We make servo amplifiers and sell them to builders of packaging, woodworking and transfer machines. They want a matching motor from the same source, so we need a 1 kW AC servo motor with an absolute encoder, made for us under contract. It bolts to a machine plate by its flange and drives a pulley, pinion or gearbox through a plain shaft, in either direction, with frequent starts and stops.

Dust and splashed coolant reach the motor. The machine keeps oil away from the shaft's passage. Both cables plug in on top. After a power cut the machine must still know its position, including whole turns. A fitter must be able to change a failed encoder without taking out the rotor.

| Subject | Target or limit |
|---|---|
| Output | 1 kW; 4.8 N m at 2000 rpm, 14.3 N m peak, 3000 rpm at most |
| Our amplifier | three phases, 200 V class, 5.6 A rated, 17 A peak; 325 V link, not isolated from the mains |
| Shaft load | 980 N radial at the tip and 490 N axial, either way |
| Bearing life | 12,000 h at 2000 rpm under both loads |
| Mounting | flange 130 mm square, pilot 110 h7, four M8 on a 145 mm circle |
| Shaft | 24 h6, 50 mm usable, tip 55 mm from the mounting face |
| Room | 150 mm behind the mounting face; 125 mm above the axis, without the cables' plugs |
| Mass | 7 kg at most |
| Surroundings | air to 40 °C; aluminium plate 300 x 300 x 12 mm, painted or bare |
| Protection | IP67 with plugs on, except at the shaft |
| Encoder | 22 bits a turn; 5 V, 0.1 A; 3.6 V battery, at most 25 µA |
| Receptacles | MS3102A18-10P for power; CMV1, ten pins, for the encoder |
| Volume | 20,000 a year |
| Factory cost | aim of 150 US dollars |

**Design reasoning**

**Loads that set the bearings and shaft**

1. The bearing centres are 64.5 mm apart and the shaft tip is 65.5 mm ahead of the front one. At 980 N the rear bearing takes 980 × 65.5 / 64.5 = 995 N and the front one 1975 N. I use a 6306 in front and a 6205 behind.

2. The front bearing locates the rotor. A collar and a circlip hold its inner ring. A lip in the flange and a screwed retainer hold its outer ring. The rear bearing floats against a 100 N wave washer, so heat can lengthen the shaft. An outward pull of 490 N adds to the washer, giving 590 N on the front bearing and retainer.

3. The shaft is C45. Its weakest section in bending is the end of the 24 mm diameter: 980 N × 50 mm gives 36 MPa. Peak torque adds 5 MPa of shear there.

**Torque within 150 mm**

4. The stator bore is 82 mm and the stack 35 mm long. Rated torque then needs a shear stress of 4.8 / (2π × 0.041² × 0.035) = 13 kPa at the bore. A 60 mm bore at the same stress needs a 65 mm stack. The motor would grow from 132.5 to about 163 mm behind the flange, so the wide, short stack wins.

5. Twelve teeth carry one coil each, facing ten poles. The coil ends stay within 11 mm of the stack. Separate teeth would be easier to wind, but would have to be joined into a true ring. I keep each of the seventy 0.5 mm sheets whole and wind with a 2 mm needle. The 3 mm slot mouths and 4.4 mm between coils let it pass.

6. Each coil has 96 turns of 0.63 mm wire. Two are in series and two such pairs in parallel, so a phase has 0.66 ohm. Copper loss at 5.6 A is 3 × 5.6² × 0.66 = 62 W cold.

7. Twenty neodymium magnets lie in two rows staggered by 3° to reduce cogging. Ribs on a sintered core set their pitch, and glue and glass tape hold them. The gap to the stator is 0.67 mm. Two identical core halves need only one press tool.

**Gripping the stator and shedding its heat**

8. The mass limit rules out an iron housing. About 1.1 kg of aluminium in frame, flange and bracket would become 2.9 kg of iron, taking the 6.2 kg motor to about 8 kg.

9. The cost aim decides the frame. A cast frame needs a third large die and draft in its long bore. An extruded 6063 profile has a cheaper die and no draft. Its grooves and corner reliefs stop about 4 mm outside the stator bore, and the lobes between them hold the bolts and dowels. The reliefs pass the M8 heads.

10. The stack is 0.2 mm larger than the frame's bore. At 100 °C the frame outgrows it by 0.11 mm, so 0.09 mm of grip remains. A 4 mm pin also keys the stack: 14.3 N m at 61 mm is 234 N, or 19 MPa in shear.

11. The front flange and rear bracket have hubs, ribs and pockets. Milling these from solid would waste most of the metal, so at 20,000 a year both are die-cast in A380 and machined at the fits.

**Keeping shaft loads out of the encoder**

12. A disc on the motor shaft would save two bearings, but would follow the shaft's movement in its bearings. Only 0.02 mm at the 19 mm track radius is 3.6 minutes of arc. The encoder therefore has its own spindle in two bonded, preloaded 688 bearings, and comes off as a unit.

13. An Oldham coupling drives it. On each face one dog fits a 4 mm slot and the other a 5 mm slot, so hub and spindle engage at one angle only. Sprung fingers beside the dogs remove backlash.

14. The lamp may take 12 mA, far beyond the battery's 25 µA. With the 5 V off, a ring magnet and two magnetic latches count whole turns instead. The latches still have to be added to the model.

**Insulation, leads and sealing**

15. The link isn't isolated, so one unbroken 0.25 mm film lines each slot and stands 3 mm past the stack. Moulded insulators carry the wire over its edges.

16. A circuit board on the coil pins joins the 24 coil ends, so none has to be spliced to another by hand. Three 1.25 mm² leads run from it to the power receptacle. The earth lead has its own screw in the rear bracket. Looped leads let the receptacle be lifted for soldering, and a looped harness reaches its plug with the encoder cap off.

17. O-rings of 1.5 mm cord sit in steps 1.15 mm deep, a 23% squeeze. Flat gaskets seal the terminal box and receptacles.

**Making**

- Frame: extruded, sawn, bored, turned and tapped.
- Flange, bracket, terminal box, encoder base and cap: die-cast with draft, machined at joints and fits.
- Laminations: progressive die. Retainer: blanked, drilled and countersunk.
- Shaft and encoder spindle: turned, milled and ground at the seats.
- Core halves and coupling hub: pressed and sintered.
- Insulators and coupling slider: injection-moulded.
- Disc hub: turned. Connection ring and encoder board: FR4 circuit boards.
- Liners, labels and box gasket: cut on steel-rule dies.
- Bought: bearings, magnets, wire, code disc, lamp, sensor, receptacles, seals and screws.

**Assembly and service**

1. Weld the stack; fit liners, insulators and pins; wind, solder the connection ring and varnish.
2. Heat the frame to 200 °C, drop in the stator and fit the key pin.
3. Shrink the core halves on the shaft; glue and tape the magnets; magnetise and balance.
4. Fit the front bearing and retainer to the flange. Fit the rear bearing and coupling hub to the rotor, press on the flange and fit the circlip.
5. Guide the rotor into the stator; bolt on flange and bracket.
6. Connect earth, fit the box, solder the leads and fit the receptacle.
7. Build the encoder separately, centring its disc on the turning spindle. Fit it over the slider, plug in the harness, close the cap and teach its zero.

To change an encoder, remove four cap screws, the plug and four base screws. The rotor stays in place; the new unit's zero must be taught.

**Check against the brief**

- Output and current: to be tested. Torque needs 4.8 / 5.6 = 0.86 N m/A; I estimate 0.94 warm. The estimate at 17 A is 14.5 N m, only just above 14.3; a shortfall needs a longer stack. The rms torque of frequent starts and stops is yet to be worked out. At 3000 rpm I estimate a back-EMF of 183 V cold, below 325 / √2 = 230 V.
- Shaft load: met. The shaft sees 36 MPa in bending, or 108 MPa with a notch factor of 3; C45 bears about 200 MPa in rotating bending. Each of the retainer's three M4 screws takes 590 / 3 = 197 N of about 4 kN.
- Bearing life: 12,000 h met for fatigue. In front, 0.56 × 1975 + 1.9 × 590 = 2227 N; (26,700 / 2227)³ gives about 14,000 h. The rear reaches about 23,000 h. The grease's life when hot isn't shown and must be calculated.
- Mounting and shaft interfaces: met; flange 130, pilot 109.98, holes on 145, shaft 23.99, usable 50 and tip 55 mm.
- Room: met, 132.5 of 150 mm behind and 112.5 of 125 mm above the axis.
- Mass: met, 6.2 of 7 kg.
- Surroundings: to be tested. I estimate 91 °C inside the encoder on a painted plate and 103 °C on a bare one. The harness connector is rated for 105 °C, so the bare plate leaves almost no margin; a 125 °C type must replace it. The slot liners also need a winding temperature test; above 130 °C, PET must go.
- Protection and insulation: to be tested.
- Encoder: 22 bits by choice of sensor; accuracy, turn counting, static discharge, the 5 V current and the estimated 15 µA battery drain to be tested.
- Receptacles and encoder change: met; both named types are on top, and the rotor stays in.
- Volume: the tooled processes suit 20,000 a year.
- Cost: not costed yet against the 150 dollars, which must come before release. The extruded frame, near-shape castings and identical core halves serve it.

The shrink fit stays open. The frame swells by at least 0.13 mm: 0.13 / 122 × 69,000 = 74 MPa, tripled to about 221 MPa at the key pin's hole, above 6063-T6's least yield of 170 MPa. The hole must move to a thicker wall, and the grip at worst tolerances be worked out, before a heat-cycle test.

design.py (build123d, millimetres) builds the pieces and their assembly, and ends with product, the parts list, where each made piece names the folder of its shop programs. Its other words: bodies: what moves as one, the first standing still; joins: how the copies of a body hold; joints: a tree, each at 0 in the pose drawn; cables: drawn only; order: each copy with the way it comes from, and how far; show: about six seconds of the product at work; stands: false if it is held, hung or bolted down; mounted: what a wall, door or bench holds; in_place: wound, tied or threaded where it sits; carries: the load of its use; yearly: how many are made in a year; spec: the ratings, loads, sizes and flows of such a product; drives: what moves each axis. Part 1 of 2:

FILE: design.py
"""AC servo motor, 1 kW, 2000 rpm, 130 mm flange, with an absolute encoder.

Pieces on the motor's axis are drawn with z along the shaft, z = 0 at the mounting face and y toward the receptacles.
Round outlines are lists of (radius, z), with a corner radius as a third number.
"""
import math
from functools import cache

from build123d import *


# Stations along the axis
SHAFT_TIP = 55
EAR_REAR = -12
FRAME_FRONT = -18
FRAME_REAR = -66.5
BRACKET_REAR = -93.5
ENCODER_SEAT = -94.3
CAP_SEAT = -103
CAP_FLANGE_REAR = -108.7
CAP_END = -132.5

# Mounting face: 130 square, pilot 110 h7, four M8 on a circle of 145
SIDE = 130
AXIS_HEIGHT = SIDE / 2
CORNER_D = 165
PILOT_D = 109.98
PILOT_HIGH = 3
MOUNT_CIRCLE = 145
MOUNT_HOLE = 9
WASHER_SEAT_D, WASHER_SEAT_DEEP = 15.5, 0.3  # spot faces behind the ears, for washers ISO 7092
PILOT_RELIEF = 5.6  # the face is relieved this far round the pilot, so that a bore's sharp edge clears its root

# Outline of the body
FLAT = 85  # between the corner reliefs
RELIEF_R, EDGE_R = 12, 1.2
GROOVE_FLOOR_D = 130  # the floors of all grooves lie on this circle
TOP_GROOVE = 3
TOP_GROOVE_FIRST = 9.5
TOP_GROOVE_PITCH = 6
TOP_GROOVES = 4  # to each side of the middle
SIDE_GROOVE = 8
SIDE_GROOVE_AT = 26
BOLT_AT = (-59, 35)  # four, set like a pinwheel
BOLT_HOLE = 5.5
BOLT_THREAD = 15.5
NOTCH = 12
NOTCH_FLOOR = -8
DOWEL_AT = (35.5, -59)  # in one of the four lobes that have no bolt
DOWEL_D, DOWEL_LONG, DOWEL_OUT = 6, 12, 4
DOWEL_HOLE = 6.2
LABEL = (28, 25, 0.1)  # ratings on one side, warnings on the other; the print is left off
LABEL_AT, LABEL_CORNER = -44, 1

# Castings, fits and seals
DRAFT = 1
CORE_DRAFT = 2.5
STOCK = 0.5
LEAD_IN = 0.5
ROOT_R = 0.4
SPIGOT_PLAY, LARGE_SPIGOT_PLAY = 0.06, 0.08
CORD = 1.5  # O-rings
GLAND_DEEP, GLAND_WIDE = 1.15, 2.05
GASKET, SQUEEZE = 1, 0.8  # sheet, and the share of it that is left when tight
PITCH = {2.5: 0.45, 3: 0.5, 4: 0.7, 5: 0.8}
TAP_DRILL_POINT = 140
RIB, RIM = 3, 2.6
EAR_POCKET, LOBE_POCKET, MOUNT_BOSS_D = -5, -11, 16  # pockets in the mounting face keep the casting even

# Stator: twelve teeth, one coil on each
TEETH = 12
STATOR_D, STATOR_BORE = 122, 82
STATOR_SHRINK = 0.2  # the frame outgrows the stack by 0.11 at 100 C, and by 0.5 at the 200 C at which it is put on
FRONT_SWELL, REAR_SWELL = 0.13, 0.08  # the stack widens the frame's front bore and its rear spigot by so much; the frame is drawn as turned
FRAME_PLAY = 0.04  # at both of the frame's spigots, once the stack is in
SHEET, SHEETS = 0.5, 70
STACK = SHEET * SHEETS
STACK_FRONT = -25
STACK_REAR = STACK_FRONT - STACK
TOOTH = 10.5
SHOE_BACK, YOKE_INSIDE = 43, 54
SLOT_MOUTH = 3
WELD_GROOVE_R = 1.5
KEY_D, KEY_LONG, KEYWAY, KEYWAY_FLOOR = 4, 6, 4.05, 58.8  # a pin through the frame, under the rating label, keys the stack
KEY_ANGLE = 180
SHOULDER_BORE = 119  # behind the stack
SPIGOT_LONG = 4.5
REAR_SPIGOT_D = 123.5  # on the frame; its O-ring is squeezed between the joint faces, like the other three
LINER, LINER_PLAY, LINER_BEND = 0.25, 0.02, 0.3  # one unbroken film lines each slot
LINER_OUT, LINER_LIP = 3, 2.6  # past each end of the stack, and down into the slot's mouth: 3 of creepage from wire to iron
BOBBIN_WALL, BOBBIN_EDGE_R = 1.4, 1.3
BOBBIN_END = LINER_OUT + BOBBIN_EDGE_R  # the wire bends beyond the film's edge
BOBBIN_INNER, BOBBIN_OUTER = (19, 9), (25.2, 11.5)  # its two cheeks: width and height
STANDOFF_HIGH = 12.8
PEG_AT, PEG_D, PEG_LONG, PEG_HOLE = 56, 2, 3, 2.1
PIN_AT = (55.6, 4.5)
PIN_D, PIN_LONG, PIN_SUNK, PIN_SOCKET = 1, 8, 4, 1.1  # set in epoxy
POST = 3.2
COIL_GAP = 4.4  # between neighbours; the winding needle is 2 wide
WIRE, TURNS = 0.63, 96
BOARD = 1.6
RING_D, RING_BORE = 116, 78
RING_AT = STACK_REAR - STANDOFF_HIGH
LEAD_PADS = {"U": (-1, 42.5), "V": (-7, 41.9), "W": (-13, 40.5)}

# Rotor: ten poles in two staggered rows
POLES = 10
CORE_D, CORE_BORE = 73, 34
CORE_SHRINK = 0.05
CORE_RIB, CORE_RIB_ROOT_R, CORE_RIM_D, CORE_RIM = 1.7, 0.2, 75, 1.5  # each magnet lies between two ribs and against the rim
CORE_HALF = STACK / 2 + CORE_RIM  # two like halves, back to back, carry a row each
CORE_MIDDLE = STACK_FRONT - STACK / 2
CORE_FRONT, CORE_REAR = CORE_MIDDLE + CORE_HALF, CORE_MIDDLE - CORE_HALF
CORE_PIN_R, CORE_PIN_D, CORE_PIN_LONG, CORE_PIN_HOLE, CORE_PIN_DEEP = 26, 4, 12, 4.05, 6.5
MAGNET_THICK, MAGNET_EDGE, MAGNET_ARC, MAGNET_LONG = 3.5, 1.3, 33, 17.4
STAGGER = 3
GLUE = 0.03
TAPE = 0.3

# Shaft and bearings
SHAFT_D = 23.99
SHAFT_USABLE = 50
# 980 N at the tip put 1975 N on the front bearing and 995 N on the rear one: each lasts over 20,000 h at 2000 rpm
FRONT_BEARING = (30, 72, 19)  # 6306, 26.7 kN
REAR_BEARING = (25, 52, 15)  # 6205, 14 kN
SPINDLE_BEARING = (8, 16, 5)  # 688
SEAT_OVER, BORE_OVER, BOND_OVER = 0.01, 0.012, 0.025  # k5, H7, and F7 for a bonded ring
FRONT_BEARING_AT = -1  # front faces
REAR_BEARING_AT = -67.5
FRONT_BEARING_REAR = FRONT_BEARING_AT - FRONT_BEARING[2]
REAR_BEARING_REAR = REAR_BEARING_AT - REAR_BEARING[2]
NECK_D, COLLAR_D, SHOULDER_D = 29.8, 37, 31
LIP_BORE = 62  # behind the front bearing
CLIP_GROOVE_D, CLIP_GROOVE, CLIP = 28.6, 1.6, 1.5  # DIN 471 30 x 1.5
RELIEF_WIDE, RELIEF_DEEP = 2, 0.25
CENTRE_HOLE = 4
RETAINER_D, RETAINER_BORE, RETAINER = 96, 50, 4  # its bore passes the press sleeve and the circlip
RETAINER_RECESS_D = RETAINER_D + 0.2  # in the pilot
RETAINER_CIRCLE, RETAINER_SCREW_ANGLE = 83, 105  # between the coils
RETAINER_HOLE, RETAINER_SINK, RETAINER_THREAD = 4.5, 9, 9  # blind threads, so that the flange stays tight
RETAINER_GAP = 0.2  # so that the plate bears on the bearing, even a narrow one
MAIN_WAVE = (51.6, 43.5, 0.6, 2.4)  # outside, inside, sheet, working height
SPINDLE_WAVE = (15.6, 12.8, 0.15, 0.9)
RETAINER_SEAT = FRONT_BEARING_AT - RETAINER_GAP
REAR_BORE_FLOOR = REAR_BEARING_REAR - MAIN_WAVE[3]

# Oldham coupling
STUB_D, STUB_FLAT, STUB_END = 8, 3.5, -88.2
HUB_AT, HUB_LONG, HUB_D, HUB_ARM = -83, 8, 16, 9
COUPLING_D = 25
DOG_SLOTS = {1: 4, -1: 5}  # a narrow and a wide dog on each face, so that it goes together one way only
DOG_FROM, DOG_LEAD_IN = 2.5, 0.4
DOG_DEEP, DOG_PLAY = 2.5, 0.3  # end play at each face of the slider
SLOT_LEAD_IN, PUNCH_LAND = 0.3, 0.15
# Beside each dog a finger holds the dog's solid flank on the far wall of the slot: no backlash at peak acceleration, warm or cold
FINGER, FINGER_ROOT, FINGER_TAPER, FINGER_CLEAR, FINGER_SLIT = 1.1, 4, 3, 0.3, 1
FINGER_PAD_AT, FINGER_PAD_R, FINGER_PINCH = 11, 4, 0.2  # a low crown, sprung by more than moulding and slot stray together
SLIDER, SLIDER_BORE = 1.8, 3
SET_SCREW_AT = HUB_AT - 3
SLIDER_AT = HUB_AT - HUB_LONG - DOG_PLAY
SPINDLE_FRONT = SLIDER_AT - SLIDER - DOG_PLAY

# Encoder
ENCODER_SIDE, ENCODER_CORNER_D = 82, 99
ENCODER_SCREW_R = 44.5
BASE_SCREW_ANGLE, CAP_SCREW_ANGLE = 141, 125.5
BASE_SCREW_HOLE, CAP_SCREW_HOLE = 4.5, 3.4
BASE_SCREW_THREAD, CAP_SCREW_THREAD = 8.5, 6.3
ENCODER_PIN_R, ENCODER_PIN_ANGLE = 42.5, 63  # one dowel through the base clocks it on the bracket, and the cap on it
ENCODER_PIN_D, ENCODER_PIN_LONG, ENCODER_PIN_HOLE, ENCODER_PIN_DEEP = 3, 14, 3.1, 3.2
CAP_D, CAP_EDGE_R, CAP_WALL, CAP_NOTCH = 78.6, 3.5, 2.5, 8.6
REGISTER_D, REGISTER_DEEP = 60, 3  # base in the bracket
CAP_BORE, CAP_SPIGOT = 73, 3.5
SPINDLE_BEARING_AT = -100.5
SECOND_BEARING_AT = SPINDLE_BEARING_AT - SPINDLE_BEARING[2] - SPINDLE_WAVE[3]
SPINDLE_BORE_END = SECOND_BEARING_AT - SPINDLE_BEARING[2]
SPINDLE_HEAD_D, SPINDLE_HEAD, SPINDLE_NECK_D, SPINDLE_RECESS_D = 24, 4, 10.2, 8
SPINDLE_D, SPINDLE_THREAD = 7.98, 6.5  # it slips through its bearings and is bonded, so no press loads the balls
DISC_AT, DISC_D, DISC_BORE, DISC = -115, 46, 12, 1
DISC_SEAT_D, DISC_SEAT = 11.9, 1.5  # leaves the disc 0.05 each way to be centred by its tracks
DISC_HUB_D, DISC_HUB_FIT, DISC_HUB_HOLE = 20, 8.01, 3.4
TURN_MAGNET, TURN_MAGNET_SEAT_D = (12, 8, 3), 7.85  # outside, bore, height; two latches on the board count its turns
# The lamp's parallel beam, 4 wide, throws the tracks on the sensor's whole array:
# over the gap of 0.4 an edge blurs by 0.02, a third of the lines' pitch
TRACK_AT = (0, -19)  # lamp and sensor
LAMP_D, LAMP_RIM_D, LAMP_RIM, LAMP_HIGH = 4.7, 5.4, 0.3, 6.2  # TO-46 can
LAMP_BOSS_R, LAMP_BOSS_TOP, LAMP_SEAT, LAMP_HOLE, LAMP_WAY = 4.3, -114, -107.8, 4.75, 5.6
LAMP_WIRE_AT, LAMP_WIRE_HOLE, BASE_FLOOR = (-10, -21.5), 4.5, -98
LAMP_PADS = [(9.5, -25), (12, -25)]
BOARD_AT, BOARD_D, BOARD_BORE, BOARD_FLAT = -117.6, 69, 14, 25
BOARD_SCREW_R, BOARD_SCREW_ANGLE, BOARD_HOLE, BOARD_THREAD = 31, 30, 2.7, 5.5
BOARD_PIN_D, BOARD_PIN_LONG, BOARD_PIN_SUNK, BOARD_PIN_HOLE = 2, 6, 4, 2.05  # two dowels hold the sensor over the tracks
SENSOR = (6, 5, 1.2)
SOCKET_AT, SOCKET, SOCKET_LOCK, SOCKET_WAYS = (-19, -7.5), (8, 3, 4.7), (4.5, 1.5), 6  # Molex Pico-Clasp
PLUG_HIGH = 6.3

# Encoder receptacle: ten pins, square flange
SIGNAL_AT, SIGNAL_TOP = -120.7, 50.9
SIGNAL_PAD, SIGNAL_PAD_TOP = 24.6, 41
SIGNAL_FLANGE, SIGNAL_FLANGE_THICK, SIGNAL_SCREWS = 22, 1.5, 16.6
SIGNAL_BARREL, SIGNAL_HOLE, SIGNAL_GASKET, SIGNAL_THREAD = 14, 13, 0.5, 4.8
SIGNAL_SEAT = SIGNAL_PAD_TOP + SIGNAL_GASKET * SQUEEZE
SIGNAL_PINS = [(2.2 * (k - (n - 1) / 2), 2.4 * row) for row, n in ((-1, 3), (0, 4), (1, 3)) for k in range(n)]
SIGNAL_TAIL = 10

# Terminal box and power receptacle MS3102A18-10P: thread 1 1/8-18 UNEF, flange 35, holes 27 apart
POWER_AT, POWER_ASIDE, POWER_TOP = -71.8, 13.5, 112.5
PAD_WIDE, PAD_TOP = 58, 69
BOX_AT = PAD_TOP + GASKET * SQUEEZE
BOX_SIDE, BOX_HIGH, BOX_BULGE, BOX_BORE = 36.6, 20.2, 1.2, 30
FOOT_REAR, FOOT_FRONT, FOOT_HIGH, FOOT_STEP, FOOT_CORNER = -21.5, 5, 5.8, 9.6, 1.5
FOOT_BLEND = 1.5
SKIRT_FROM, SKIRT_WALL, SKIRT_DEEP = 5.8, 2.2, BOX_AT - SIDE / 2 - 0.5  # where the tower overhangs the pad, it reaches down to the frame
FOOT_SCREWS = [(x, y) for x in (-18.2, 0.6) for y in (-25, 25)]
FOOT_SEAT, FOOT_HOLE, FOOT_THREAD = 2.8, 3.4, 4.5
GASKET_BED, GASKET_WIDE = 40, 39  # between the two toes of the foot, which stand on the pad and limit the squeeze
TOE, BED_FRONT = GASKET * SQUEEZE, SKIRT_FROM - 0.2
WELL_REAR, WELL_FRONT, WELL_WIDE, WELL_FLOOR, WELL_CORNER = -17.5, 1.5, 31, 63.5, 4
WELL_AT = POWER_AT + (WELL_REAR + WELL_FRONT) / 2
LEAD_HOLE, LEAD_HOLE_AT, LEAD_WAY = 12, 6.5, 9
EARTH_AT, EARTH_SEAT, EARTH_SEAT_D = 23.5, WELL_FLOOR + 0.5, 9  # a boss, faced and left bare of paint
LUG, LUG_REACH, LUG_HIGH = 0.8, 6.8, 8
POWER_FLANGE, POWER_FLANGE_THICK, POWER_SCREWS, POWER_THREAD = 35, 3, 27, 7.2
POWER_GASKET = 0.8
POWER_D, POWER_PITCH, POWER_PINS, POWER_CUP = 28.58, 25.4 / 18, 6.4, 8.5
POWER_SEAT = BOX_AT + BOX_HIGH + POWER_GASKET * SQUEEZE
SPRING_WASHER = {3: (6.2, 0.8), 4: (7.6, 0.9), 5: (8.8, 1.2)}
TOOTHED_WASHER = (6, 0.4, 6)  # DIN 6797 A for M3: outside, sheet, teeth


def polar(radius, angle):
    return radius * math.cos(math.radians(angle)), radius * math.sin(math.radians(angle))


def pinwheel(x, y):
    return [(x, y), (-y, x), (-x, -y), (y, -x)]


def square(side):
    return pinwheel(side / 2, side / 2)


MOUNT_HOLES = pinwheel(*polar(MOUNT_CIRCLE / 2, 45))
BOLTS = pinwheel(*BOLT_AT)
LOBES = pinwheel(*DOWEL_AT)
RETAINER_SCREWS = [polar(RETAINER_CIRCLE / 2, RETAINER_SCREW_ANGLE + 120 * k) for k in range(3)]
BASE_SCREWS = pinwheel(*polar(ENCODER_SCREW_R, BASE_SCREW_ANGLE))
CAP_SCREWS = pinwheel(*polar(ENCODER_SCREW_R, CAP_SCREW_ANGLE))
BOARD_SCREWS = [polar(BOARD_SCREW_R, BOARD_SCREW_ANGLE + 120 * k) for k in range(3)]
BOARD_PINS = [(-BOARD_SCREW_R, 0), (BOARD_SCREW_R, 0)]
CORE_PINS = [polar(CORE_PIN_R, STAGGER / 2 + a) for a in (0, 180)]  # half the stagger off a pole, so that the halves set all of it
ENCODER_PIN_AT = polar(ENCODER_PIN_R, ENCODER_PIN_ANGLE)
TOOTH_ANGLES = [k * 360 / TEETH for k in range(TEETH)]
WELD_GROOVES = [polar(STATOR_D / 2, a) for a in TOOTH_ANGLES if a != KEY_ANGLE]
PEG_HOLES = [polar(PEG_AT, a) for a in TOOTH_ANGLES]
KEY_PLANE = Plane((*polar(KEYWAY_FLOOR, KEY_ANGLE), LABEL_AT), x_dir=(0, 0, 1), z_dir=(*polar(1, KEY_ANGLE), 0))
# Planes that look up, with x along the shaft
PAD_PLANE = Plane((POWER_ASIDE, PAD_TOP, POWER_AT), x_dir=(0, 0, 1), z_dir=(0, 1, 0))
SIGNAL_PLANE = Plane((0, SIGNAL_PAD_TOP, SIGNAL_AT), x_dir=(0, 0, 1), z_dir=(0, 1, 0))


def spigot(d, face, end, outside, inside):
    """A turned face with a spigot on it, from the spigot's end outward."""
    back = math.copysign(LEAD_IN, face - end)
    return [(inside, end), (d / 2 - LEAD_IN, end), (d / 2, end + back), (d / 2, face, ROOT_R), (outside, face)]


def seat(d, mouth, floor, outside, inside):
    """A bore with a lead-in and a floor, from its mouth inward."""
    ahead = math.copysign(LEAD_IN, floor - mouth)
    return [(outside, mouth), (d / 2 + LEAD_IN, mouth), (d / 2, mouth + ahead), (d / 2, floor, ROOT_R), (inside, floor)]


def gland(d, mouth, floor, inside):
    """The same, with a step at its mouth for an O-ring round the spigot that goes in."""
    step = mouth + math.copysign(GLAND_DEEP, floor - mouth)
    r, ahead = d / 2, math.copysign(0.3, floor - mouth)
    return [(r + GLAND_WIDE, mouth), (r + GLAND_WIDE, step, ROOT_R), (r + 0.3, step), (r, step + ahead), (r, floor, ROOT_R), (inside, floor)]


# Turned faces of the housings
FLANGE_PILOT = [*spigot(PILOT_D, -ROOT_R, PILOT_HIGH, PILOT_D / 2 + 0.6, 46), (PILOT_D / 2 + PILOT_RELIEF, 0), (CORNER_D / 2 + 1, 0)]
FLANGE_SPIGOT = spigot(STATOR_D + FRONT_SWELL - FRAME_PLAY, FRAME_FRONT, FRAME_FRONT - SPIGOT_LONG, 79, 57)
FLANGE_SEAT = [*seat(RETAINER_RECESS_D, PILOT_HIGH, RETAINER_SEAT, 50, 40)[:-1],
               *seat(FRONT_BEARING[1] + BORE_OVER, RETAINER_SEAT, FRONT_BEARING_REAR, 40, LIP_BORE / 2 - 1)[1:]]
FRAME_STATOR_BORE = gland(STATOR_D, FRAME_FRONT, STACK_REAR, SHOULDER_BORE / 2)
FRAME_SPIGOT = spigot(REAR_SPIGOT_D - REAR_SWELL - FRAME_PLAY, FRAME_REAR, FRAME_REAR - SPIGOT_LONG, 79, SHOULDER_BORE / 2)
BRACKET_RECESS = [(83, FRAME_REAR), *gland(REAR_SPIGOT_D, FRAME_REAR, FRAME_REAR - SPIGOT_LONG - 0.3, 60)]
BRACKET_SEAT = seat(REAR_BEARING[1] + BORE_OVER, REAR_BEARING_AT + 0.5, REAR_BORE_FLOOR, 32.5, 16)
BRACKET_REGISTER = gland(REGISTER_D, ENCODER_SEAT, ENCODER_SEAT + REGISTER_DEEP, 20)
BASE_REGISTER = spigot(REGISTER_D - SPIGOT_PLAY, ENCODER_SEAT, ENCODER_SEAT + REGISTER_DEEP - 0.3, 51, 26)
BASE_SPIGOT = spigot(CAP_BORE - LARGE_SPIGOT_PLAY, CAP_SEAT, CAP_SEAT - CAP_SPIGOT, 51, 35.2)
BASE_SEAT = seat(SPINDLE_BEARING[1] + BOND_OVER, SPINDLE_BORE_END - LEAD_IN, SPINDLE_BEARING_AT, 12.5, 6)
CAP_MOUTH = gland(CAP_BORE, CAP_SEAT, CAP_SEAT - CAP_SPIGOT - 0.5, 35)

# Turned pieces, each from an end toward its middle
SHAFT_FRONT = [(SHAFT_D / 2 - 0.8, SHAFT_TIP), (SHAFT_D / 2, SHAFT_TIP - 0.8), (SHAFT_D / 2, SHAFT_TIP - SHAFT_USABLE),
               (NECK_D / 2 - 0.6, 3.6), (NECK_D / 2, 3), (NECK_D / 2, FRONT_BEARING_AT + CLIP),
               ((FRONT_BEARING[0] + SEAT_OVER) / 2, FRONT_BEARING_AT + 0.1), ((FRONT_BEARING[0] + SEAT_OVER) / 2, FRONT_BEARING_REAR),
               (COLLAR_D / 2 - 0.3, FRONT_BEARING_REAR), (COLLAR_D / 2, FRONT_BEARING_REAR - 0.3)]
SHAFT_REAR = [(STUB_D / 2 - 0.51, STUB_END), (STUB_D / 2 - 0.01, STUB_END + 0.5), (STUB_D / 2 - 0.01, HUB_AT, ROOT_R),
              ((REAR_BEARING[0] + SEAT_OVER) / 2 - 0.6, HUB_AT), ((REAR_BEARING[0] + SEAT_OVER) / 2, HUB_AT + 1),
              ((REAR_BEARING[0] + SEAT_OVER) / 2, REAR_BEARING_AT), (SHOULDER_D / 2, REAR_BEARING_AT), (SHOULDER_D / 2, CORE_REAR - 1, ROOT_R),
              ((CORE_BORE + CORE_SHRINK) / 2 - 0.5, CORE_REAR - 1), ((CORE_BORE + CORE_SHRINK) / 2, CORE_REAR),
              ((CORE_BORE + CORE_SHRINK) / 2, CORE_FRONT), (COLLAR_D / 2, CORE_FRONT)]
SHAFT_GROOVES = [(CLIP_GROOVE_D, FRONT_BEARING_AT, CLIP_GROOVE),  # floor, rear flank, width
                 (FRONT_BEARING[0] - 2 * RELIEF_DEEP, FRONT_BEARING_REAR, RELIEF_WIDE),
                 (REAR_BEARING[0] - 2 * RELIEF_DEEP, REAR_BEARING_AT - RELIEF_WIDE, RELIEF_WIDE),
                 (CORE_BORE - 2 * RELIEF_DEEP, CORE_FRONT - RELIEF_WIDE, RELIEF_WIDE)]
CORE_BORE_OUTLINE = [(CORE_BORE / 2 + LEAD_IN, 0), (CORE_BORE / 2, LEAD_IN), (CORE_BORE / 2, CORE_HALF - LEAD_IN), (CORE_BORE / 2 + LEAD_IN, CORE_HALF)]
SPINDLE = [(SPINDLE_D / 2 - 0.4, DISC_AT), (SPINDLE_D / 2, DISC_AT + 0.4), (SPINDLE_D / 2, SPINDLE_BEARING_AT),
           (SPINDLE_NECK_D / 2, SPINDLE_BEARING_AT), (SPINDLE_NECK_D / 2, SPINDLE_FRONT - SPINDLE_HEAD, ROOT_R),
           (SPINDLE_HEAD_D / 2 - 0.3, SPINDLE_FRONT - SPINDLE_HEAD), (SPINDLE_HEAD_D / 2, SPINDLE_FRONT - SPINDLE_HEAD + 0.3), (SPINDLE_HEAD_D / 2, SPINDLE_FRONT)]
SPINDLE_RELIEF = (SPINDLE_D - 0.3, SPINDLE_BEARING_AT - 1, 1)
TURN_MAGNET_AT = DISC_AT - DISC_SEAT
DISC_HUB_END = TURN_MAGNET_AT - TURN_MAGNET[2]
DISC_HUB_NOSE = [(SPINDLE_NECK_D / 2, SPINDLE_BORE_END), (SPINDLE_NECK_D / 2, DISC_AT + 1.8, ROOT_R), (DISC_HUB_D / 2, DISC_AT + 1.8)]
DISC_HUB_SEAT = [(TURN_MAGNET_SEAT_D / 2 - 0.3, DISC_HUB_END), (TURN_MAGNET_SEAT_D / 2, DISC_HUB_END + 0.3), (TURN_MAGNET_SEAT_D / 2, TURN_MAGNET_AT),
                 (DISC_SEAT_D / 2 - 0.3, TURN_MAGNET_AT), (DISC_SEAT_D / 2, TURN_MAGNET_AT + 0.3), (DISC_SEAT_D / 2, DISC_AT), (DISC_HUB_D / 2, DISC_AT)]
DISC_HUB_BORE = [(DISC_HUB_FIT / 2 + 0.3, SPINDLE_BORE_END), (DISC_HUB_FIT / 2, SPINDLE_BORE_END - 0.3), (DISC_HUB_FIT / 2, DISC_AT), (DISC_HUB_HOLE / 2, DISC_AT)]


# Sketches and hole shapes

UP = (Align.CENTER, Align.CENTER, Align.MIN)
DOWN = (Align.CENTER, Align.CENTER, Align.MAX)


def section(*points):
    """Half a section through the axis."""
    with BuildSketch(Plane.XZ) as half:
        Polygon(*[p[:2] for p in points], align=None)
        for r, z, radius in (p for p in points if len(p) == 3):
            fillet(half.vertices().sort_by_distance((r, z, 0))[0], radius)
    return half.sketch


def beyond(outline, z):
    """What the lathe takes away between an outline and the level z."""
    return section(*outline, (outline[-1][0], z), (outline[0][0], z))


def band(inner, outer, z, high):
    return section((inner, z), (outer, z), (outer, z + high), (inner, z + high))


def level(z, way=1):
    return Plane((0, 0, z), x_dir=(1, 0, 0), z_dir=(0, 0, way))


def tap_drill(size, depth):
    """Diameter and full depth of the hole under a thread."""
    return size - PITCH[size], depth + 1.6 * PITCH[size]


def tapped_hole(size, depth):
    d, deep = tap_drill(size, depth)
    point = d / 2 / math.tan(math.radians(TAP_DRILL_POINT / 2))
    with BuildPart() as hole:
        revolve(section((0, 0), (size / 2, 0), (size / 2, -depth), (d / 2, -depth), (d / 2, -deep), (0, -deep - point)), Axis.Z)
    return hole.part


def body_outline(z, pad=0):
    """A square with four reliefs for the mounting screws; pad raises the seat of the terminal box."""
    with BuildSketch(level(z)) as outline:
        Rectangle(SIDE, SIDE)
        with Locations(square(SIDE)):
            RectangleRounded(SIDE - FLAT, SIDE - FLAT, RELIEF_R, mode=Mode.SUBTRACT)
        if pad:
            with Locations((POWER_ASIDE, SIDE / 2)):
                Rectangle(PAD_WIDE, pad, align=(Align.CENTER, Align.MIN))
        fillet([v for v in outline.vertices() if max(abs(v.X), abs(v.Y)) > SIDE / 2 - 0.1], EDGE_R)
    return outline.sketch


def cut_square(side, corner_d, z):
    with BuildSketch(level(z)) as outline:
        Rectangle(side, side)
        Circle(corner_d / 2, mode=Mode.INTERSECT)
        fillet(outline.vertices(), 2)
    return outline.sketch


def frame_outline():
    with BuildSketch() as grooves:
        for side in (-1, 1):
            with Locations([(side * (TOP_GROOVE_FIRST + k * TOP_GROOVE_PITCH), 0) for k in range(TOP_GROOVES)]):
                Rectangle(TOP_GROOVE, SIDE + 2)
            with Locations((0, side * SIDE_GROOVE_AT)):
                Rectangle(SIDE + 2, SIDE_GROOVE)
        Circle(GROOVE_FLOOR_D / 2, mode=Mode.SUBTRACT)
    with BuildSketch() as outline:
        add(body_outline(0))
        add(grooves.sketch, mode=Mode.SUBTRACT)
        across = [(min(abs(v.X), abs(v.Y)), v) for v in outline.vertices()]
        fillet([v for at, v in across if TOP_GROOVE_FIRST + TOP_GROOVE < at < SIDE_GROOVE_AT + SIDE_GROOVE], 0.4)
    return outline.sketch


def bolt_notches(more=0):
    with BuildSketch() as notches:
        for k, at in enumerate(BOLTS):
            with Locations(Location(at, 90 * k) * Pos(-NOTCH / 2, 0)):
                SlotOverall(2 * (NOTCH + more), NOTCH + 2 * more)
    return notches.sketch


def face_pockets(outline, rim, corner=1.6):
    """What can be cored out of an outline, clear of the pilot, the notches and the mounting holes."""
    with BuildSketch() as pockets:
        add(outline)
        offset(amount=-rim - corner)
        Circle(57.9 + rim + corner, mode=Mode.SUBTRACT)
        add(bolt_notches(rim + corner - 0.4), mode=Mode.SUBTRACT)
        with Locations(MOUNT_HOLES):
            Circle(MOUNT_BOSS_D / 2 + corner, mode=Mode.SUBTRACT)
        with PolarLocations(CORNER_D / 2, 4, 45):
            Rectangle(CORNER_D, RIB + 2 * corner, mode=Mode.SUBTRACT)
        offset(amount=corner)
    return pockets.sketch


# Housing

@cache
def front_flange_casting():
    web, spigot_end, hub_end = -5.5, FRAME_FRONT - SPIGOT_LONG - STOCK, FRAME_FRONT - SPIGOT_LONG
    pilot, lip, bore, recess = PILOT_D / 2 + STOCK, STATOR_D / 2 + STOCK, FRONT_BEARING[1] / 2 - STOCK, RETAINER_RECESS_D / 2 - STOCK
    neck = EAR_REAR - FRAME_FRONT + STOCK
    with BuildPart() as blend:  # between the neck and the ears
        extrude(-body_outline(EAR_REAR).face(), neck, taper=DRAFT)
        with Locations((0, 0, EAR_REAR)):
            Cylinder(CORNER_D, 1, align=UP)
        fillet(blend.faces().filter_by(Plane.XY).sort_by(Axis.Z)[1].inner_wires()[0].edges(), EDGE_R)
        extrude(-cut_square(SIDE - EDGE_R / 2, CORNER_D, EAR_REAR).face(), neck, taper=DRAFT, mode=Mode.INTERSECT)
    with BuildPart() as flange:
        add(blend.part)
        extrude(-body_outline(EAR_REAR).face(), neck, taper=DRAFT)
        extrude(cut_square(SIDE, CORNER_D, EAR_REAR), STOCK - EAR_REAR, taper=DRAFT)
        revolve(section((0, PILOT_HIGH + STOCK), (pilot - 0.1, PILOT_HIGH + STOCK), (pilot, STOCK), (lip, FRAME_FRONT - STOCK),
                        (lip - 0.1, spigot_end), (0, spigot_end)), Axis.Z)
        # room for the coil ends, round the bearing hub
        revolve(section((0, spigot_end), (58.6, spigot_end), (57.9, web, 2), (40.4, web, 1.5), (39.8, hub_end), (0, hub_end)), Axis.Z, mode=Mode.SUBTRACT)
        with BuildSketch(level(web + 1)) as ribs:
            with PolarLocations(48.5, 6, RETAINER_SCREW_ANGLE):
                Rectangle(22, RIB + 0.5)
        extrude([-f for f in ribs.sketch.faces()], 7, taper=CORE_DRAFT)
        with Locations([(x, y, web + 1) for x, y in RETAINER_SCREWS]):  # bosses
            Cone(4, 4.4, 9.5, align=DOWN)
        # the retainer's recess and the bearing's seat, open to the front
        revolve(section((0, PILOT_HIGH + STOCK), (recess + 0.15, PILOT_HIGH + STOCK), (recess - 0.15, RETAINER_SEAT + STOCK), (bore + 0.25, RETAINER_SEAT + STOCK),
                        (bore - 0.3, FRONT_BEARING_REAR + STOCK), (LIP_BORE / 2 + 0.2, FRONT_BEARING_REAR + STOCK), (LIP_BORE / 2, hub_end), (0, hub_end)), Axis.Z, mode=Mode.SUBTRACT)
        for outline, floor in ((bolt_notches(), NOTCH_FLOOR), (face_pockets(cut_square(SIDE, CORNER_D, 0), RIM), EAR_POCKET), (face_pockets(body_outline(0), RIM + 0.2), LOBE_POCKET)):
            with BuildPart(mode=Mode.SUBTRACT) as pockets:
                extrude([-f for f in outline.moved(Pos(0, 0, STOCK)).faces()], STOCK - floor, taper=CORE_DRAFT)
                fillet(pockets.edges().group_by(Axis.Z)[0], 0.8)
        with Locations([(x, y, STOCK) for x, y in MOUNT_HOLES]):  # cored, drilled afterwards
            Cone(MOUNT_HOLE / 2 - 0.8, MOUNT_HOLE / 2 - 0.25, STOCK - EAR_REAR, align=DOWN, mode=Mode.SUBTRACT)
        with Locations([(x, y, NOTCH_FLOOR) for x, y in BOLTS]):
            Cone(BOLT_HOLE / 2 - 0.15, BOLT_HOLE / 2 - 0.65, NOTCH_FLOOR - FRAME_FRONT + STOCK, align=DOWN, mode=Mode.SUBTRACT)
    return flange.part


def make_front_flange():
    with BuildPart() as flange:
        add(front_flange_casting())
        revolve(beyond(FLANGE_PILOT, PILOT_HIGH + 1), Axis.Z, mode=Mode.SUBTRACT)
        revolve(beyond(FLANGE_SPIGOT, STACK_FRONT), Axis.Z, mode=Mode.SUBTRACT)
        revolve(beyond(FLANGE_SEAT, PILOT_HIGH + 1), Axis.Z, mode=Mode.SUBTRACT)
        for places, d in ((MOUNT_HOLES, MOUNT_HOLE), (BOLTS, BOLT_HOLE)):
            with Locations(places):
                Hole(d / 2)
        with Locations([(x, y, EAR_REAR + WASHER_SEAT_DEEP) for x, y in MOUNT_HOLES]):
            Cylinder(WASHER_SEAT_D / 2, EAR_REAR - FRAME_FRONT + 1, align=DOWN, mode=Mode.SUBTRACT)
        with Locations([(x, y, RETAINER_SEAT) for x, y in RETAINER_SCREWS]):
            add(tapped_hole(4, RETAINER_THREAD), mode=Mode.SUBTRACT)
        with Locations((*DOWEL_AT, FRAME_FRONT)):
            Hole(DOWEL_HOLE / 2, DOWEL_OUT + 0.5)
    return flange.part


def make_frame():
    with BuildPart() as frame:
        extrude(frame_outline().moved(Pos(0, 0, FRAME_FRONT)), FRAME_FRONT - FRAME_REAR + SPIGOT_LONG, dir=(0, 0, -1))
        revolve(section((0, FRAME_FRONT), *FRAME_STATOR_BORE, (SHOULDER_BORE / 2, BRACKET_REAR), (0, BRACKET_REAR)), Axis.Z, mode=Mode.SUBTRACT)
        revolve(beyond(FRAME_SPIGOT, BRACKET_REAR), Axis.Z, mode=Mode.SUBTRACT)
        with Locations(KEY_PLANE.location):
            Cylinder(KEY_D / 2, KEY_LONG + 1, align=UP, mode=Mode.SUBTRACT)
        for z, turn in ((FRAME_FRONT, 0), (FRAME_REAR, 180)):
            with Locations([Location((x, y, z), (turn, 0, 0)) for x, y in BOLTS]):
                add(tapped_hole(5, BOLT_THREAD), mode=Mode.SUBTRACT)
            with Locations((*DOWEL_AT, z)):
                Hole(DOWEL_D / 2, DOWEL_LONG - DOWEL_OUT + 1.5)
    return frame.part


def well_outline(plane):
    with BuildSketch(plane) as outline:
        with Locations(((WELL_REAR + WELL_FRONT) / 2, 0)):
            RectangleRounded(WELL_FRONT - WELL_REAR, WELL_WIDE, WELL_CORNER)
    return outline.sketch


def well_slide():
    """The well in the bracket's pad, where the leads come out and the earth is screwed on."""
    with BuildPart() as well:
        extrude(-well_outline(PAD_PLANE.offset(2)).face(), PAD_TOP + 2 - WELL_FLOOR, taper=CORE_DRAFT)
        fillet(well.faces().sort_by(Axis.Y)[0].edges(), 0.6)
        with Locations(Location((EARTH_AT, WELL_FLOOR, WELL_AT), (-90, 0, 0))):
            Cone(EARTH_SEAT_D / 2 - 0.1, EARTH_SEAT_D / 2 - 0.4, EARTH_SEAT + STOCK - WELL_FLOOR, align=UP, mode=Mode.SUBTRACT)
    return well.part


@cache
def rear_bracket_casting():
    face, floor = FRAME_REAR + STOCK, -89.5
    mouth, bore, hub_end = REAR_SPIGOT_D / 2 - 0.3, REAR_BEARING[1] / 2 - STOCK, REAR_BEARING_AT + 1
    with BuildPart() as bracket:
        extrude(-body_outline(face, PAD_TOP - SIDE / 2 + 0.9).face(), face - BRACKET_REAR, taper=DRAFT)
        fillet(bracket.edges().group_by(Axis.Z)[0], 0.6)
        extrude(-cut_square(ENCODER_SIDE + 1, ENCODER_CORNER_D + 1, BRACKET_REAR).face(), BRACKET_REAR - ENCODER_SEAT + STOCK, taper=10)
        # room for the coil ends, the bearing hub and the seat of the encoder
        revolve(section((0, face), (mouth, face), (mouth - 0.45, floor, 1), (31, floor, 2), (30.2, hub_end), (bore + 0.2, hub_end),
                        (bore - 0.3, REAR_BORE_FLOOR + STOCK), (17.3, REAR_BORE_FLOOR + STOCK), (17, -88), (24, -88, 1), (24.3, ENCODER_SEAT + REGISTER_DEEP - STOCK),
                        (REGISTER_D / 2 - STOCK - 0.2, ENCODER_SEAT + REGISTER_DEEP - STOCK), (REGISTER_D / 2 - STOCK, ENCODER_SEAT - STOCK), (0, ENCODER_SEAT - STOCK)),
                Axis.Z, mode=Mode.SUBTRACT)
        with BuildSketch(level(floor - 1)):  # ribs
            with PolarLocations(45, 4, BASE_SCREW_ANGLE):
                Rectangle(33, RIB + 0.6)
        extrude(amount=11, taper=CORE_DRAFT)
        with Locations([(x, y, floor - 1) for x, y in BASE_SCREWS]):  # bosses
            Cone(4.5, 4, 9, align=UP)
        with Locations([(x, y, face) for x, y in BOLTS]):  # cored, drilled afterwards
            Cone(BOLT_HOLE / 2 - 0.65, BOLT_HOLE / 2 - 0.15, face - BRACKET_REAR, align=DOWN, mode=Mode.SUBTRACT)
        for places, r in ((LOBES[:1], DOWEL_HOLE / 2 - 0.15), (LOBES[1:], 4)):  # cored lobes
            with Locations([(x, y, face) for x, y in places]):
                Cone(r - 0.9, r, 22, align=DOWN, mode=Mode.SUBTRACT)
        add(well_slide(), mode=Mode.SUBTRACT)
    return bracket.part


def make_rear_bracket():
    with BuildPart() as bracket:
        add(rear_bracket_casting())
        revolve(beyond(BRACKET_RECESS, STACK_REAR), Axis.Z, mode=Mode.SUBTRACT)
        revolve(beyond(BRACKET_SEAT, STACK_REAR), Axis.Z, mode=Mode.SUBTRACT)
        revolve(beyond([(ENCODER_CORNER_D / 2 + 2, ENCODER_SEAT), *BRACKET_REGISTER], CAP_SEAT), Axis.Z, mode=Mode.SUBTRACT)
        split(bisect_by=PAD_PLANE, keep=Keep.BOTTOM)
        with Locations(BOLTS):
            Hole(BOLT_HOLE / 2, -CAP_END)
        with Locations((*DOWEL_AT, FRAME_REAR)):
            Hole(DOWEL_HOLE / 2, DOWEL_OUT + 0.5)
        with Locations([Location((x, y, ENCODER_SEAT), (180, 0, 0)) for x, y in BASE_SCREWS]):
            add(tapped_hole(4, BASE_SCREW_THREAD), mode=Mode.SUBTRACT)
        with Locations((*ENCODER_PIN_AT, ENCODER_SEAT)):
            Hole(ENCODER_PIN_HOLE / 2, ENCODER_PIN_DEEP)
        with Locations([PAD_PLANE.location * Pos(x, y) for x, y in FOOT_SCREWS]):
            add(tapped_hole(3, FOOT_THREAD), mode=Mode.SUBTRACT)
        with Locations(Location((LEAD_HOLE_AT, WELL_FLOOR, WELL_AT), (-90, 0, 0))):
            Cylinder(LEAD_HOLE / 2, 12, align=DOWN, mode=Mode.SUBTRACT)
        with Locations(Location((EARTH_AT, EARTH_SEAT + 1, WELL_AT), (-90, 0, 0))):
            CounterBoreHole(2, EARTH_SEAT_D / 2, 1, 14)  # M4
    return bracket.part


def box_pocket():
    """The way from the well up into the box."""
    with BuildPart() as pocket:
        extrude(well_outline(level(-STOCK)), 8.5, taper=3)
    return pocket.part


@cache
def terminal_box_casting():
    half = BOX_SIDE / 2
    with BuildPart() as box:
        with BuildSketch(level(-STOCK)) as tower:
            with BuildLine():
                Polyline((half, half), (-half, half), (-half, -half), (half, -half))
                SagittaArc((half, half), (half, -half), BOX_BULGE)
            make_face()
            fillet(tower.vertices(), 2.5)
        extrude(amount=BOX_HIGH + 2 * STOCK, taper=1.2)
        for wide, front, high in ((PAD_WIDE, FOOT_FRONT, FOOT_HIGH), (BOX_SIDE - 1, -half + 3, FOOT_STEP)):
            with BuildSketch(level(-STOCK)):
                with Locations(((FOOT_REAR + front) / 2, 0)):
                    RectangleRounded(front - FOOT_REAR, wide, FOOT_CORNER)
            extrude(amount=high + STOCK, taper=2)
        with BuildSketch(level(-STOCK)) as skirt:
            add(tower.sketch_local)
            offset(amount=-SKIRT_WALL, mode=Mode.SUBTRACT)
            with Locations((SKIRT_FROM, 0)):
                Rectangle(BOX_SIDE, 2 * BOX_SIDE, align=(Align.MAX, Align.CENTER), mode=Mode.SUBTRACT)
        extrude(-skirt.sketch.face(), SKIRT_DEEP - STOCK, taper=CORE_DRAFT)
        with BuildSketch(Plane.YZ.offset(FOOT_REAR + FOOT_CORNER)) as blends:  # between the foot and the tower
            with Locations((0, FOOT_HIGH - 1)):
                Rectangle(BOX_SIDE + 2 * FOOT_BLEND - 1, FOOT_BLEND + 1, align=(Align.CENTER, Align.MIN))
            with Locations([(side * (half + FOOT_BLEND - 0.2), FOOT_HIGH + FOOT_BLEND) for side in (-1, 1)]):
                Circle(FOOT_BLEND, mode=Mode.SUBTRACT)
        extrude(blends.sketch, FOOT_FRONT - FOOT_REAR - 2 * FOOT_CORNER)
        with BuildSketch(level(-STOCK)) as toes:
            with Locations(((FOOT_REAR + FOOT_FRONT) / 2, 0)):
                RectangleRounded(FOOT_FRONT - FOOT_REAR, PAD_WIDE, FOOT_CORNER)
            Rectangle(2 * BOX_SIDE, GASKET_BED - 2 * STOCK, mode=Mode.SUBTRACT)
        extrude([-f for f in toes.sketch.faces()], TOE, taper=CORE_DRAFT)
        with BuildSketch(level(FOOT_HIGH)) as seats:  # open corners for the screw heads
            for x, y in FOOT_SCREWS:
                with Locations((x + math.copysign(2.5, x), y + math.copysign(2.5, y))):
                    RectangleRounded(12, 12, 3.3)
        extrude([-f for f in seats.sketch.faces()], FOOT_HIGH - FOOT_SEAT, taper=4, mode=Mode.SUBTRACT)
        revolve(section((0, 2.3), (BOX_BORE / 2 - 0.7, 2.3, 1), (BOX_BORE / 2, BOX_HIGH + STOCK), (0, BOX_HIGH + STOCK)), Axis.Z, mode=Mode.SUBTRACT)
        add(box_pocket(), mode=Mode.SUBTRACT)
    return box.part


def make_terminal_box():
    with BuildPart() as box:
        add(terminal_box_casting())
        for z, wide in ((-TOE, 2 * PAD_WIDE), (0, GASKET_BED)):
            with Locations((BED_FRONT, 0, z)):
                Box(BOX_SIDE, wide, SKIRT_DEEP, align=(Align.MAX, Align.CENTER, Align.MAX), mode=Mode.SUBTRACT)
        split(bisect_by=level(BOX_HIGH), keep=Keep.BOTTOM)
        with Locations(FOOT_SCREWS):
            Hole(FOOT_HOLE / 2, FOOT_HIGH)
        with Locations([(x, y, BOX_HIGH) for x, y in square(POWER_SCREWS)]):
            add(tapped_hole(3, POWER_THREAD), mode=Mode.SUBTRACT)
    return box.part


def box_gasket_outline():
    with BuildSketch() as outline:
        with Locations(((FOOT_REAR + FOOT_FRONT) / 2, 0)):
            RectangleRounded(FOOT_FRONT - FOOT_REAR, GASKET_WIDE, FOOT_CORNER)
        add(well_outline(Plane.XY), mode=Mode.SUBTRACT)
    return outline.sketch


def make_box_gasket():
    with BuildPart() as gasket:
        extrude(box_gasket_outline(), GASKET)
    return gasket.part


def make_label():
    with BuildPart() as label:
        with BuildSketch():
            RectangleRounded(*LABEL[:2], LABEL_CORNER)
        extrude(amount=LABEL[2])
    return label.part


def make_bearing_retainer():
    with BuildPart() as plate:
        with BuildSketch():
            Circle(RETAINER_D / 2)
            Circle(RETAINER_BORE / 2, mode=Mode.SUBTRACT)
        extrude(amount=RETAINER)
        with Locations([(x, y, RETAINER) for x, y in RETAINER_SCREWS]):
            CounterSinkHole(RETAINER_HOLE / 2, RETAINER_SINK / 2, counter_sink_angle=90)
    return plate.part

# Stator

def slot_outline():
    """The slot between the tooth on +x and the next: corners with their radii, from its mouth round."""
    half = math.radians(180 / TEETH)
    mouth = [(r * math.cos(half) + SLOT_MOUTH / 2 * math.sin(half), r * math.sin(half) - SLOT_MOUTH / 2 * math.cos(half))
             for r in (STATOR_BORE / 2 - 1.5, (SHOE_BACK - SLOT_MOUTH / 2 * math.sin(half)) / math.cos(half))]
    side = [(*mouth[0], 0), (*mouth[1], 0.3), (SHOE_BACK, TOOTH / 2, 0.3), (YOKE_INSIDE, TOOTH / 2, 0.3)]
    c, s = math.cos(2 * half), math.sin(2 * half)
    return [*side, (YOKE_INSIDE, YOKE_INSIDE * math.tan(half), 1), *[(x * c + y * s, x * s - y * c, r) for x, y, r in side[::-1]]]


def make_lamination():
    # Such cores are often twelve teeth, closed to a ring after winding; here each sheet is one ring and a needle winds it
    with BuildSketch() as slot:
        Polygon(*[p[:2] for p in slot_outline()], align=None)
        for x, y, radius in (p for p in slot_outline() if p[2]):
            fillet(slot.vertices().sort_by_distance((x, y, 0))[0], radius)
    with BuildPart() as sheet:
        with BuildSketch():
            Circle((STATOR_D + STATOR_SHRINK) / 2)
            Circle(STATOR_BORE / 2, mode=Mode.SUBTRACT)
            with PolarLocations(0, TEETH):
                add(slot.sketch, mode=Mode.SUBTRACT)
            for places, radius in ((WELD_GROOVES, WELD_GROOVE_R), (PEG_HOLES, PEG_HOLE / 2)):
                with Locations(places):
                    Circle(radius, mode=Mode.SUBTRACT)
            with PolarLocations(KEYWAY_FLOOR + KEYWAY / 2, 1, KEY_ANGLE):
                RectangleRounded(KEYWAY, KEYWAY, 0.3, mode=Mode.SUBTRACT)
        extrude(amount=SHEET)
    return sheet.part


LINED = LINER + 2 * LINER_PLAY
COIL_INNER, COIL_OUTER, COIL_CORE = SHOE_BACK + LINED, YOKE_INSIDE - LINED, TOOTH / 2 + LINED
LINER_LONG = STACK + 2 * LINER_OUT


def liner_path():
    """The middle of the film in the slot beside the tooth on +x, from one lip round to the other."""
    off, (c, s) = LINER_PLAY + LINER / 2, polar(1, 180 / TEETH)
    shoe, flank, yoke, mouth = SHOE_BACK + off, TOOTH / 2 + off, YOKE_INSIDE - off, SLOT_MOUTH / 2 - off
    tip = (shoe * s - mouth) / c
    side = [(shoe - LINER_LIP * c, tip - LINER_LIP * s), (shoe, tip), (shoe, flank), (yoke, flank)]
    c2, s2 = polar(1, 360 / TEETH)
    return [*side, (yoke, yoke * s / c), *[(x * c2 + y * s2, x * s2 - y * c2) for x, y in side[::-1]]]


def make_slot_liner():
    with BuildPart() as liner:
        with BuildSketch():
            with BuildLine():
                FilletPolyline(*liner_path(), radius=LINER_BEND + LINER / 2)
            trace(line_width=LINER)
        extrude(amount=LINER_LONG, dir=(0, 0, -1))
    return liner.part


@cache
def make_insulator():
    """The end of a bobbin, which stands between the liners of two slots; z = 0 lies on the end of the stack, and the tooth points along x."""
    middle, long = (SHOE_BACK + YOKE_INSIDE) / 2, YOKE_INSIDE - SHOE_BACK
    with BuildPart() as bobbin:
        with BuildSketch():
            with Locations((middle, 0)):
                Rectangle(long + BOBBIN_WALL, TOOTH)
        extrude(amount=BOBBIN_END, taper=0.6)
        fillet(bobbin.edges().group_by(Axis.Z)[-1].filter_by(Axis.X), BOBBIN_EDGE_R)
        for x, (wide, high) in ((SHOE_BACK - BOBBIN_WALL / 2, BOBBIN_INNER), (YOKE_INSIDE + BOBBIN_WALL / 2, BOBBIN_OUTER)):
            with BuildSketch():
                with Locations((x, 0)):
                    Rectangle(BOBBIN_WALL, wide)
            extrude(amount=high, taper=0.6)
        with BuildSketch():  # cored out, but for a rib
            with Locations((middle, 0)):
                with GridLocations(0, (TOOTH - BOBBIN_WALL) / 2, 1, 2):
                    RectangleRounded(long, (TOOTH - 3 * BOBBIN_WALL) / 2, 0.5)
        extrude(amount=BOBBIN_END - BOBBIN_WALL, taper=1, mode=Mode.SUBTRACT)
        with BuildSketch():  # sockets for the two pins
            with Locations((PIN_AT[0] + 0.1, PIN_AT[1]), (PIN_AT[0] + 0.1, -PIN_AT[1])):
                Rectangle(POST - 0.2, POST)
        extrude(amount=BOBBIN_OUTER[1], taper=0.6)
        with BuildSketch():  # the connection ring rests here
            with Locations((PEG_AT, 0)):
                Rectangle(PEG_D + 0.6, PEG_D + 0.4)
        extrude(amount=STANDOFF_HIGH, taper=0.6)
        with Locations((*PIN_AT, BOBBIN_OUTER[1]), (PIN_AT[0], -PIN_AT[1], BOBBIN_OUTER[1])):
            Hole(PIN_SOCKET / 2, PIN_SUNK)
        with Locations((PEG_AT, 0)):
            Cone(PEG_D / 2 - 0.03, PEG_D / 2, PEG_LONG, align=DOWN)
        chamfer(bobbin.edges().group_by(Axis.Z)[0], 0.3)
    return bobbin.part


def coil_build(x):
    """How thick the winding is at x along its tooth."""
    half = math.radians(180 / TEETH)
    return x * math.tan(half) - COIL_GAP / 2 / math.cos(half) - COIL_CORE


def make_coil():
    with BuildPart() as coil:
        for x in (COIL_INNER, COIL_OUTER):
            with BuildSketch(Plane.YZ.offset(x)):
                RectangleRounded(2 * (COIL_CORE + coil_build(x)), STACK + 2 * (BOBBIN_END + coil_build(x)), BOBBIN_EDGE_R + coil_build(x))
        loft(ruled=True)
        with BuildSketch(Plane.YZ):
            RectangleRounded(2 * COIL_CORE, STACK + 2 * BOBBIN_END, BOBBIN_EDGE_R)
        extrude(amount=YOKE_INSIDE, mode=Mode.SUBTRACT)
        chamfer([e for end in coil.faces().filter_by(Plane.YZ) for e in end.inner_wires()[0].edges()], 0.2)
    return coil.part


def coil_pin(tooth, side):
    x, y = polar(1, tooth * 360 / TEETH)
    return PIN_AT[0] * x - side * PIN_AT[1] * y, PIN_AT[0] * y + side * PIN_AT[1] * x


COIL_PINS = [coil_pin(tooth, side) for tooth in range(TEETH) for side in (-1, 1)]
PIN_HOLE, LEAD_PAD_HOLE, LAMP_PAD_HOLE = 1.2, 1.7, 0.8


def make_connection_ring():
    with BuildPart() as ring:
        with BuildSketch():
            Circle(RING_D / 2)
            Circle(RING_BORE / 2, mode=Mode.SUBTRACT)
            for places, d in ((COIL_PINS, PIN_HOLE), (list(LEAD_PADS.values()), LEAD_PAD_HOLE)):
                with Locations(places):
                    Circle(d / 2, mode=Mode.SUBTRACT)
        extrude(amount=BOARD)
    return ring.part


# Rotor

def make_shaft():
    with BuildPart() as shaft:
        revolve(section((0, SHAFT_TIP - CENTRE_HOLE / 2 * math.sqrt(3)), (CENTRE_HOLE / 2, SHAFT_TIP), *SHAFT_FRONT, *SHAFT_REAR[::-1],
                        (CENTRE_HOLE / 4, STUB_END), (0, STUB_END + CENTRE_HOLE / 4 * math.sqrt(3))), Axis.Z)
        for d, z, wide in SHAFT_GROOVES:
            revolve(band(d / 2, d / 2 + 1.5, z, wide), Axis.Z, mode=Mode.SUBTRACT)
        with Locations((0, STUB_FLAT, HUB_AT - 1)):
            Box(STUB_D, 2, 6, align=(Align.CENTER, Align.MIN, Align.MAX), mode=Mode.SUBTRACT)
    return shaft.part


def rotor_core_outline():
    with BuildSketch() as outline:
        Circle(CORE_D / 2)
        with PolarLocations(CORE_D / 2, POLES, 180 / POLES):
            Rectangle(2 * (CORE_RIM_D - CORE_D), CORE_RIB)
        fillet([v for v in outline.vertices() if math.hypot(v.X, v.Y) < CORE_RIM_D / 2], CORE_RIB_ROOT_R)
        Circle(CORE_RIM_D / 2, mode=Mode.INTERSECT)
    return outline.sketch


def make_rotor_core():
    """One half; z = 0 lies against the other."""
    with BuildPart() as core:
        extrude(rotor_core_outline(), STACK / 2)
        with Locations((0, 0, STACK / 2)):
            Cylinder(CORE_RIM_D / 2, CORE_RIM, align=UP)
        revolve(section((0, 0), *CORE_BORE_OUTLINE, (0, CORE_HALF)), Axis.Z, mode=Mode.SUBTRACT)
        with Locations([Location(at, (180, 0, 0)) for at in CORE_PINS]):
            CounterSinkHole(CORE_PIN_HOLE / 2, CORE_PIN_HOLE / 2 + 0.4, CORE_PIN_DEEP, 90)
    return core.part


def make_magnet():
    inner, half = CORE_D / 2 + GLUE, MAGNET_ARC / 2
    with BuildPart() as magnet:
        with BuildSketch():
            with BuildLine():
                ThreePointArc(polar(inner, -half), (inner, 0), polar(inner, half))
                ThreePointArc(polar(inner + MAGNET_EDGE, -half), (inner + MAGNET_THICK, 0), polar(inner + MAGNET_EDGE, half))
                for angle in (-half, half):
                    Line(polar(inner, angle), polar(inner + MAGNET_EDGE, angle))
            make_face()
        extrude(amount=-MAGNET_LONG)
    return magnet.part


def make_magnet_band():
    """Tape over one row: it lies on the crowns and spans the gaps."""
    top, (x, y) = CORE_D / 2 + GLUE + MAGNET_THICK, polar(CORE_D / 2 + GLUE + MAGNET_EDGE, MAGNET_ARC / 2)
    crown = (y**2 + (top - x) ** 2) / (2 * (top - x))
    with BuildPart() as tape:
        for radius, mode in ((crown + TAPE, Mode.ADD), (crown, Mode.SUBTRACT)):
            with BuildSketch():
                RegularPolygon(top - crown, POLES)
                offset(amount=radius)
            extrude(amount=-STACK / 2, mode=mode)
    return tape.part


def coupling_hub_outline():
    with BuildSketch() as outline:
        Rectangle(COUPLING_D, HUB_ARM)
        Circle(COUPLING_D / 2, mode=Mode.INTERSECT)
        Circle(HUB_D / 2)
        fillet(outline.vertices(), 1)
    return outline.sketch


def front_face(z):
    """Where the slider's front dogs stand, or go into the hub."""
    return level(z)


def rear_face(z):
    """The same for the rear dogs and the spindle, a quarter turn on."""
    return Plane((0, 0, z), x_dir=(0, 1, 0), z_dir=(0, 0, -1))


def dog_slots(face, land=0):
    """The narrow and the wide slot, with their lead-ins; a punch needs a land at the foot of these."""
    with BuildPart() as slots:
        for side, wide in DOG_SLOTS.items():
            y = wide / 2
            half = [(y + land + SLOT_LEAD_IN, 0), *[(y + land, SLOT_LEAD_IN)] * bool(land), (y, SLOT_LEAD_IN), (y, DOG_DEEP)]
            with BuildSketch(Plane.YZ):
                Polygon(*half, *[(-u, v) for u, v in half[::-1]], align=None)
            extrude(amount=side * COUPLING_D)
    return slots.part.moved(face.location)


def make_coupling_hub():
    with BuildPart() as hub:
        extrude(coupling_hub_outline().moved(Pos(0, 0, HUB_AT)), HUB_LONG, dir=(0, 0, -1))
        add(dog_slots(front_face(HUB_AT - HUB_LONG), PUNCH_LAND), mode=Mode.SUBTRACT)
        with Locations((0, 0, HUB_AT)):
            Hole(STUB_D / 2, HUB_LONG)
            Cone(STUB_D / 2, STUB_D / 2 + 0.3, 0.3, align=DOWN, mode=Mode.SUBTRACT)
        with Locations(Location((0, HUB_D / 2, SET_SCREW_AT), (-90, 0, 0))):
            Hole(1.5, HUB_D / 2)  # M3
    return hub.part


def make_coupling_slider():
    with BuildPart() as slider:
        with BuildSketch():
            Circle(COUPLING_D / 2)
            Circle(SLIDER_BORE / 2, mode=Mode.SUBTRACT)
        extrude(amount=-SLIDER)
        for face in (front_face(0), rear_face(-SLIDER)):
            for side, wide in DOG_SLOTS.items():
                edge, corner = wide / 2 - FINGER_CLEAR, (Align.MIN if side > 0 else Align.MAX, Align.MIN)
                with BuildSketch(face):
                    with Locations((side * DOG_FROM, -wide / 2)):
                        Rectangle(COUPLING_D, wide - FINGER_CLEAR, align=corner)
                    Circle(COUPLING_D / 2, mode=Mode.INTERSECT)
                extrude(amount=DOG_DEEP)
                tips = slider.edges(Select.LAST).group_by(Axis(face.origin, face.z_dir))[-1]
                chamfer(tips.filter_by(Axis(face.origin, face.x_dir)), DOG_LEAD_IN)
                with BuildSketch(face):  # two slits through dog and plate set the finger free
                    for y, slit, slant in ((edge - FINGER - FINGER_SLIT, FINGER_SLIT, FINGER_TAPER), (edge, FINGER_SLIT + FINGER_CLEAR + FINGER_PINCH, 0)):
                        with Locations((side * FINGER_ROOT, y)):
                            RectangleRounded(COUPLING_D, slit, 0.45 * slit, rotation=side * slant, align=corner)
                extrude(amount=SLIDER + DOG_DEEP, both=True, mode=Mode.SUBTRACT)
                with BuildPart() as pad:
                    with Locations(face.location * Pos(side * FINGER_PAD_AT, wide / 2 + FINGER_PINCH - FINGER_PAD_R, -SLIDER)):
                        Cylinder(FINGER_PAD_R, SLIDER + DOG_DEEP, align=UP)
                    chamfer(pad.edges().sort_by(Axis(face.origin, face.z_dir))[-1], DOG_LEAD_IN)
                    split(bisect_by=Plane(face.from_local_coords((0, edge - FINGER / 2)), z_dir=face.y_dir))
                    Cylinder(COUPLING_D / 2, COUPLING_D, mode=Mode.INTERSECT)
    return slider.part
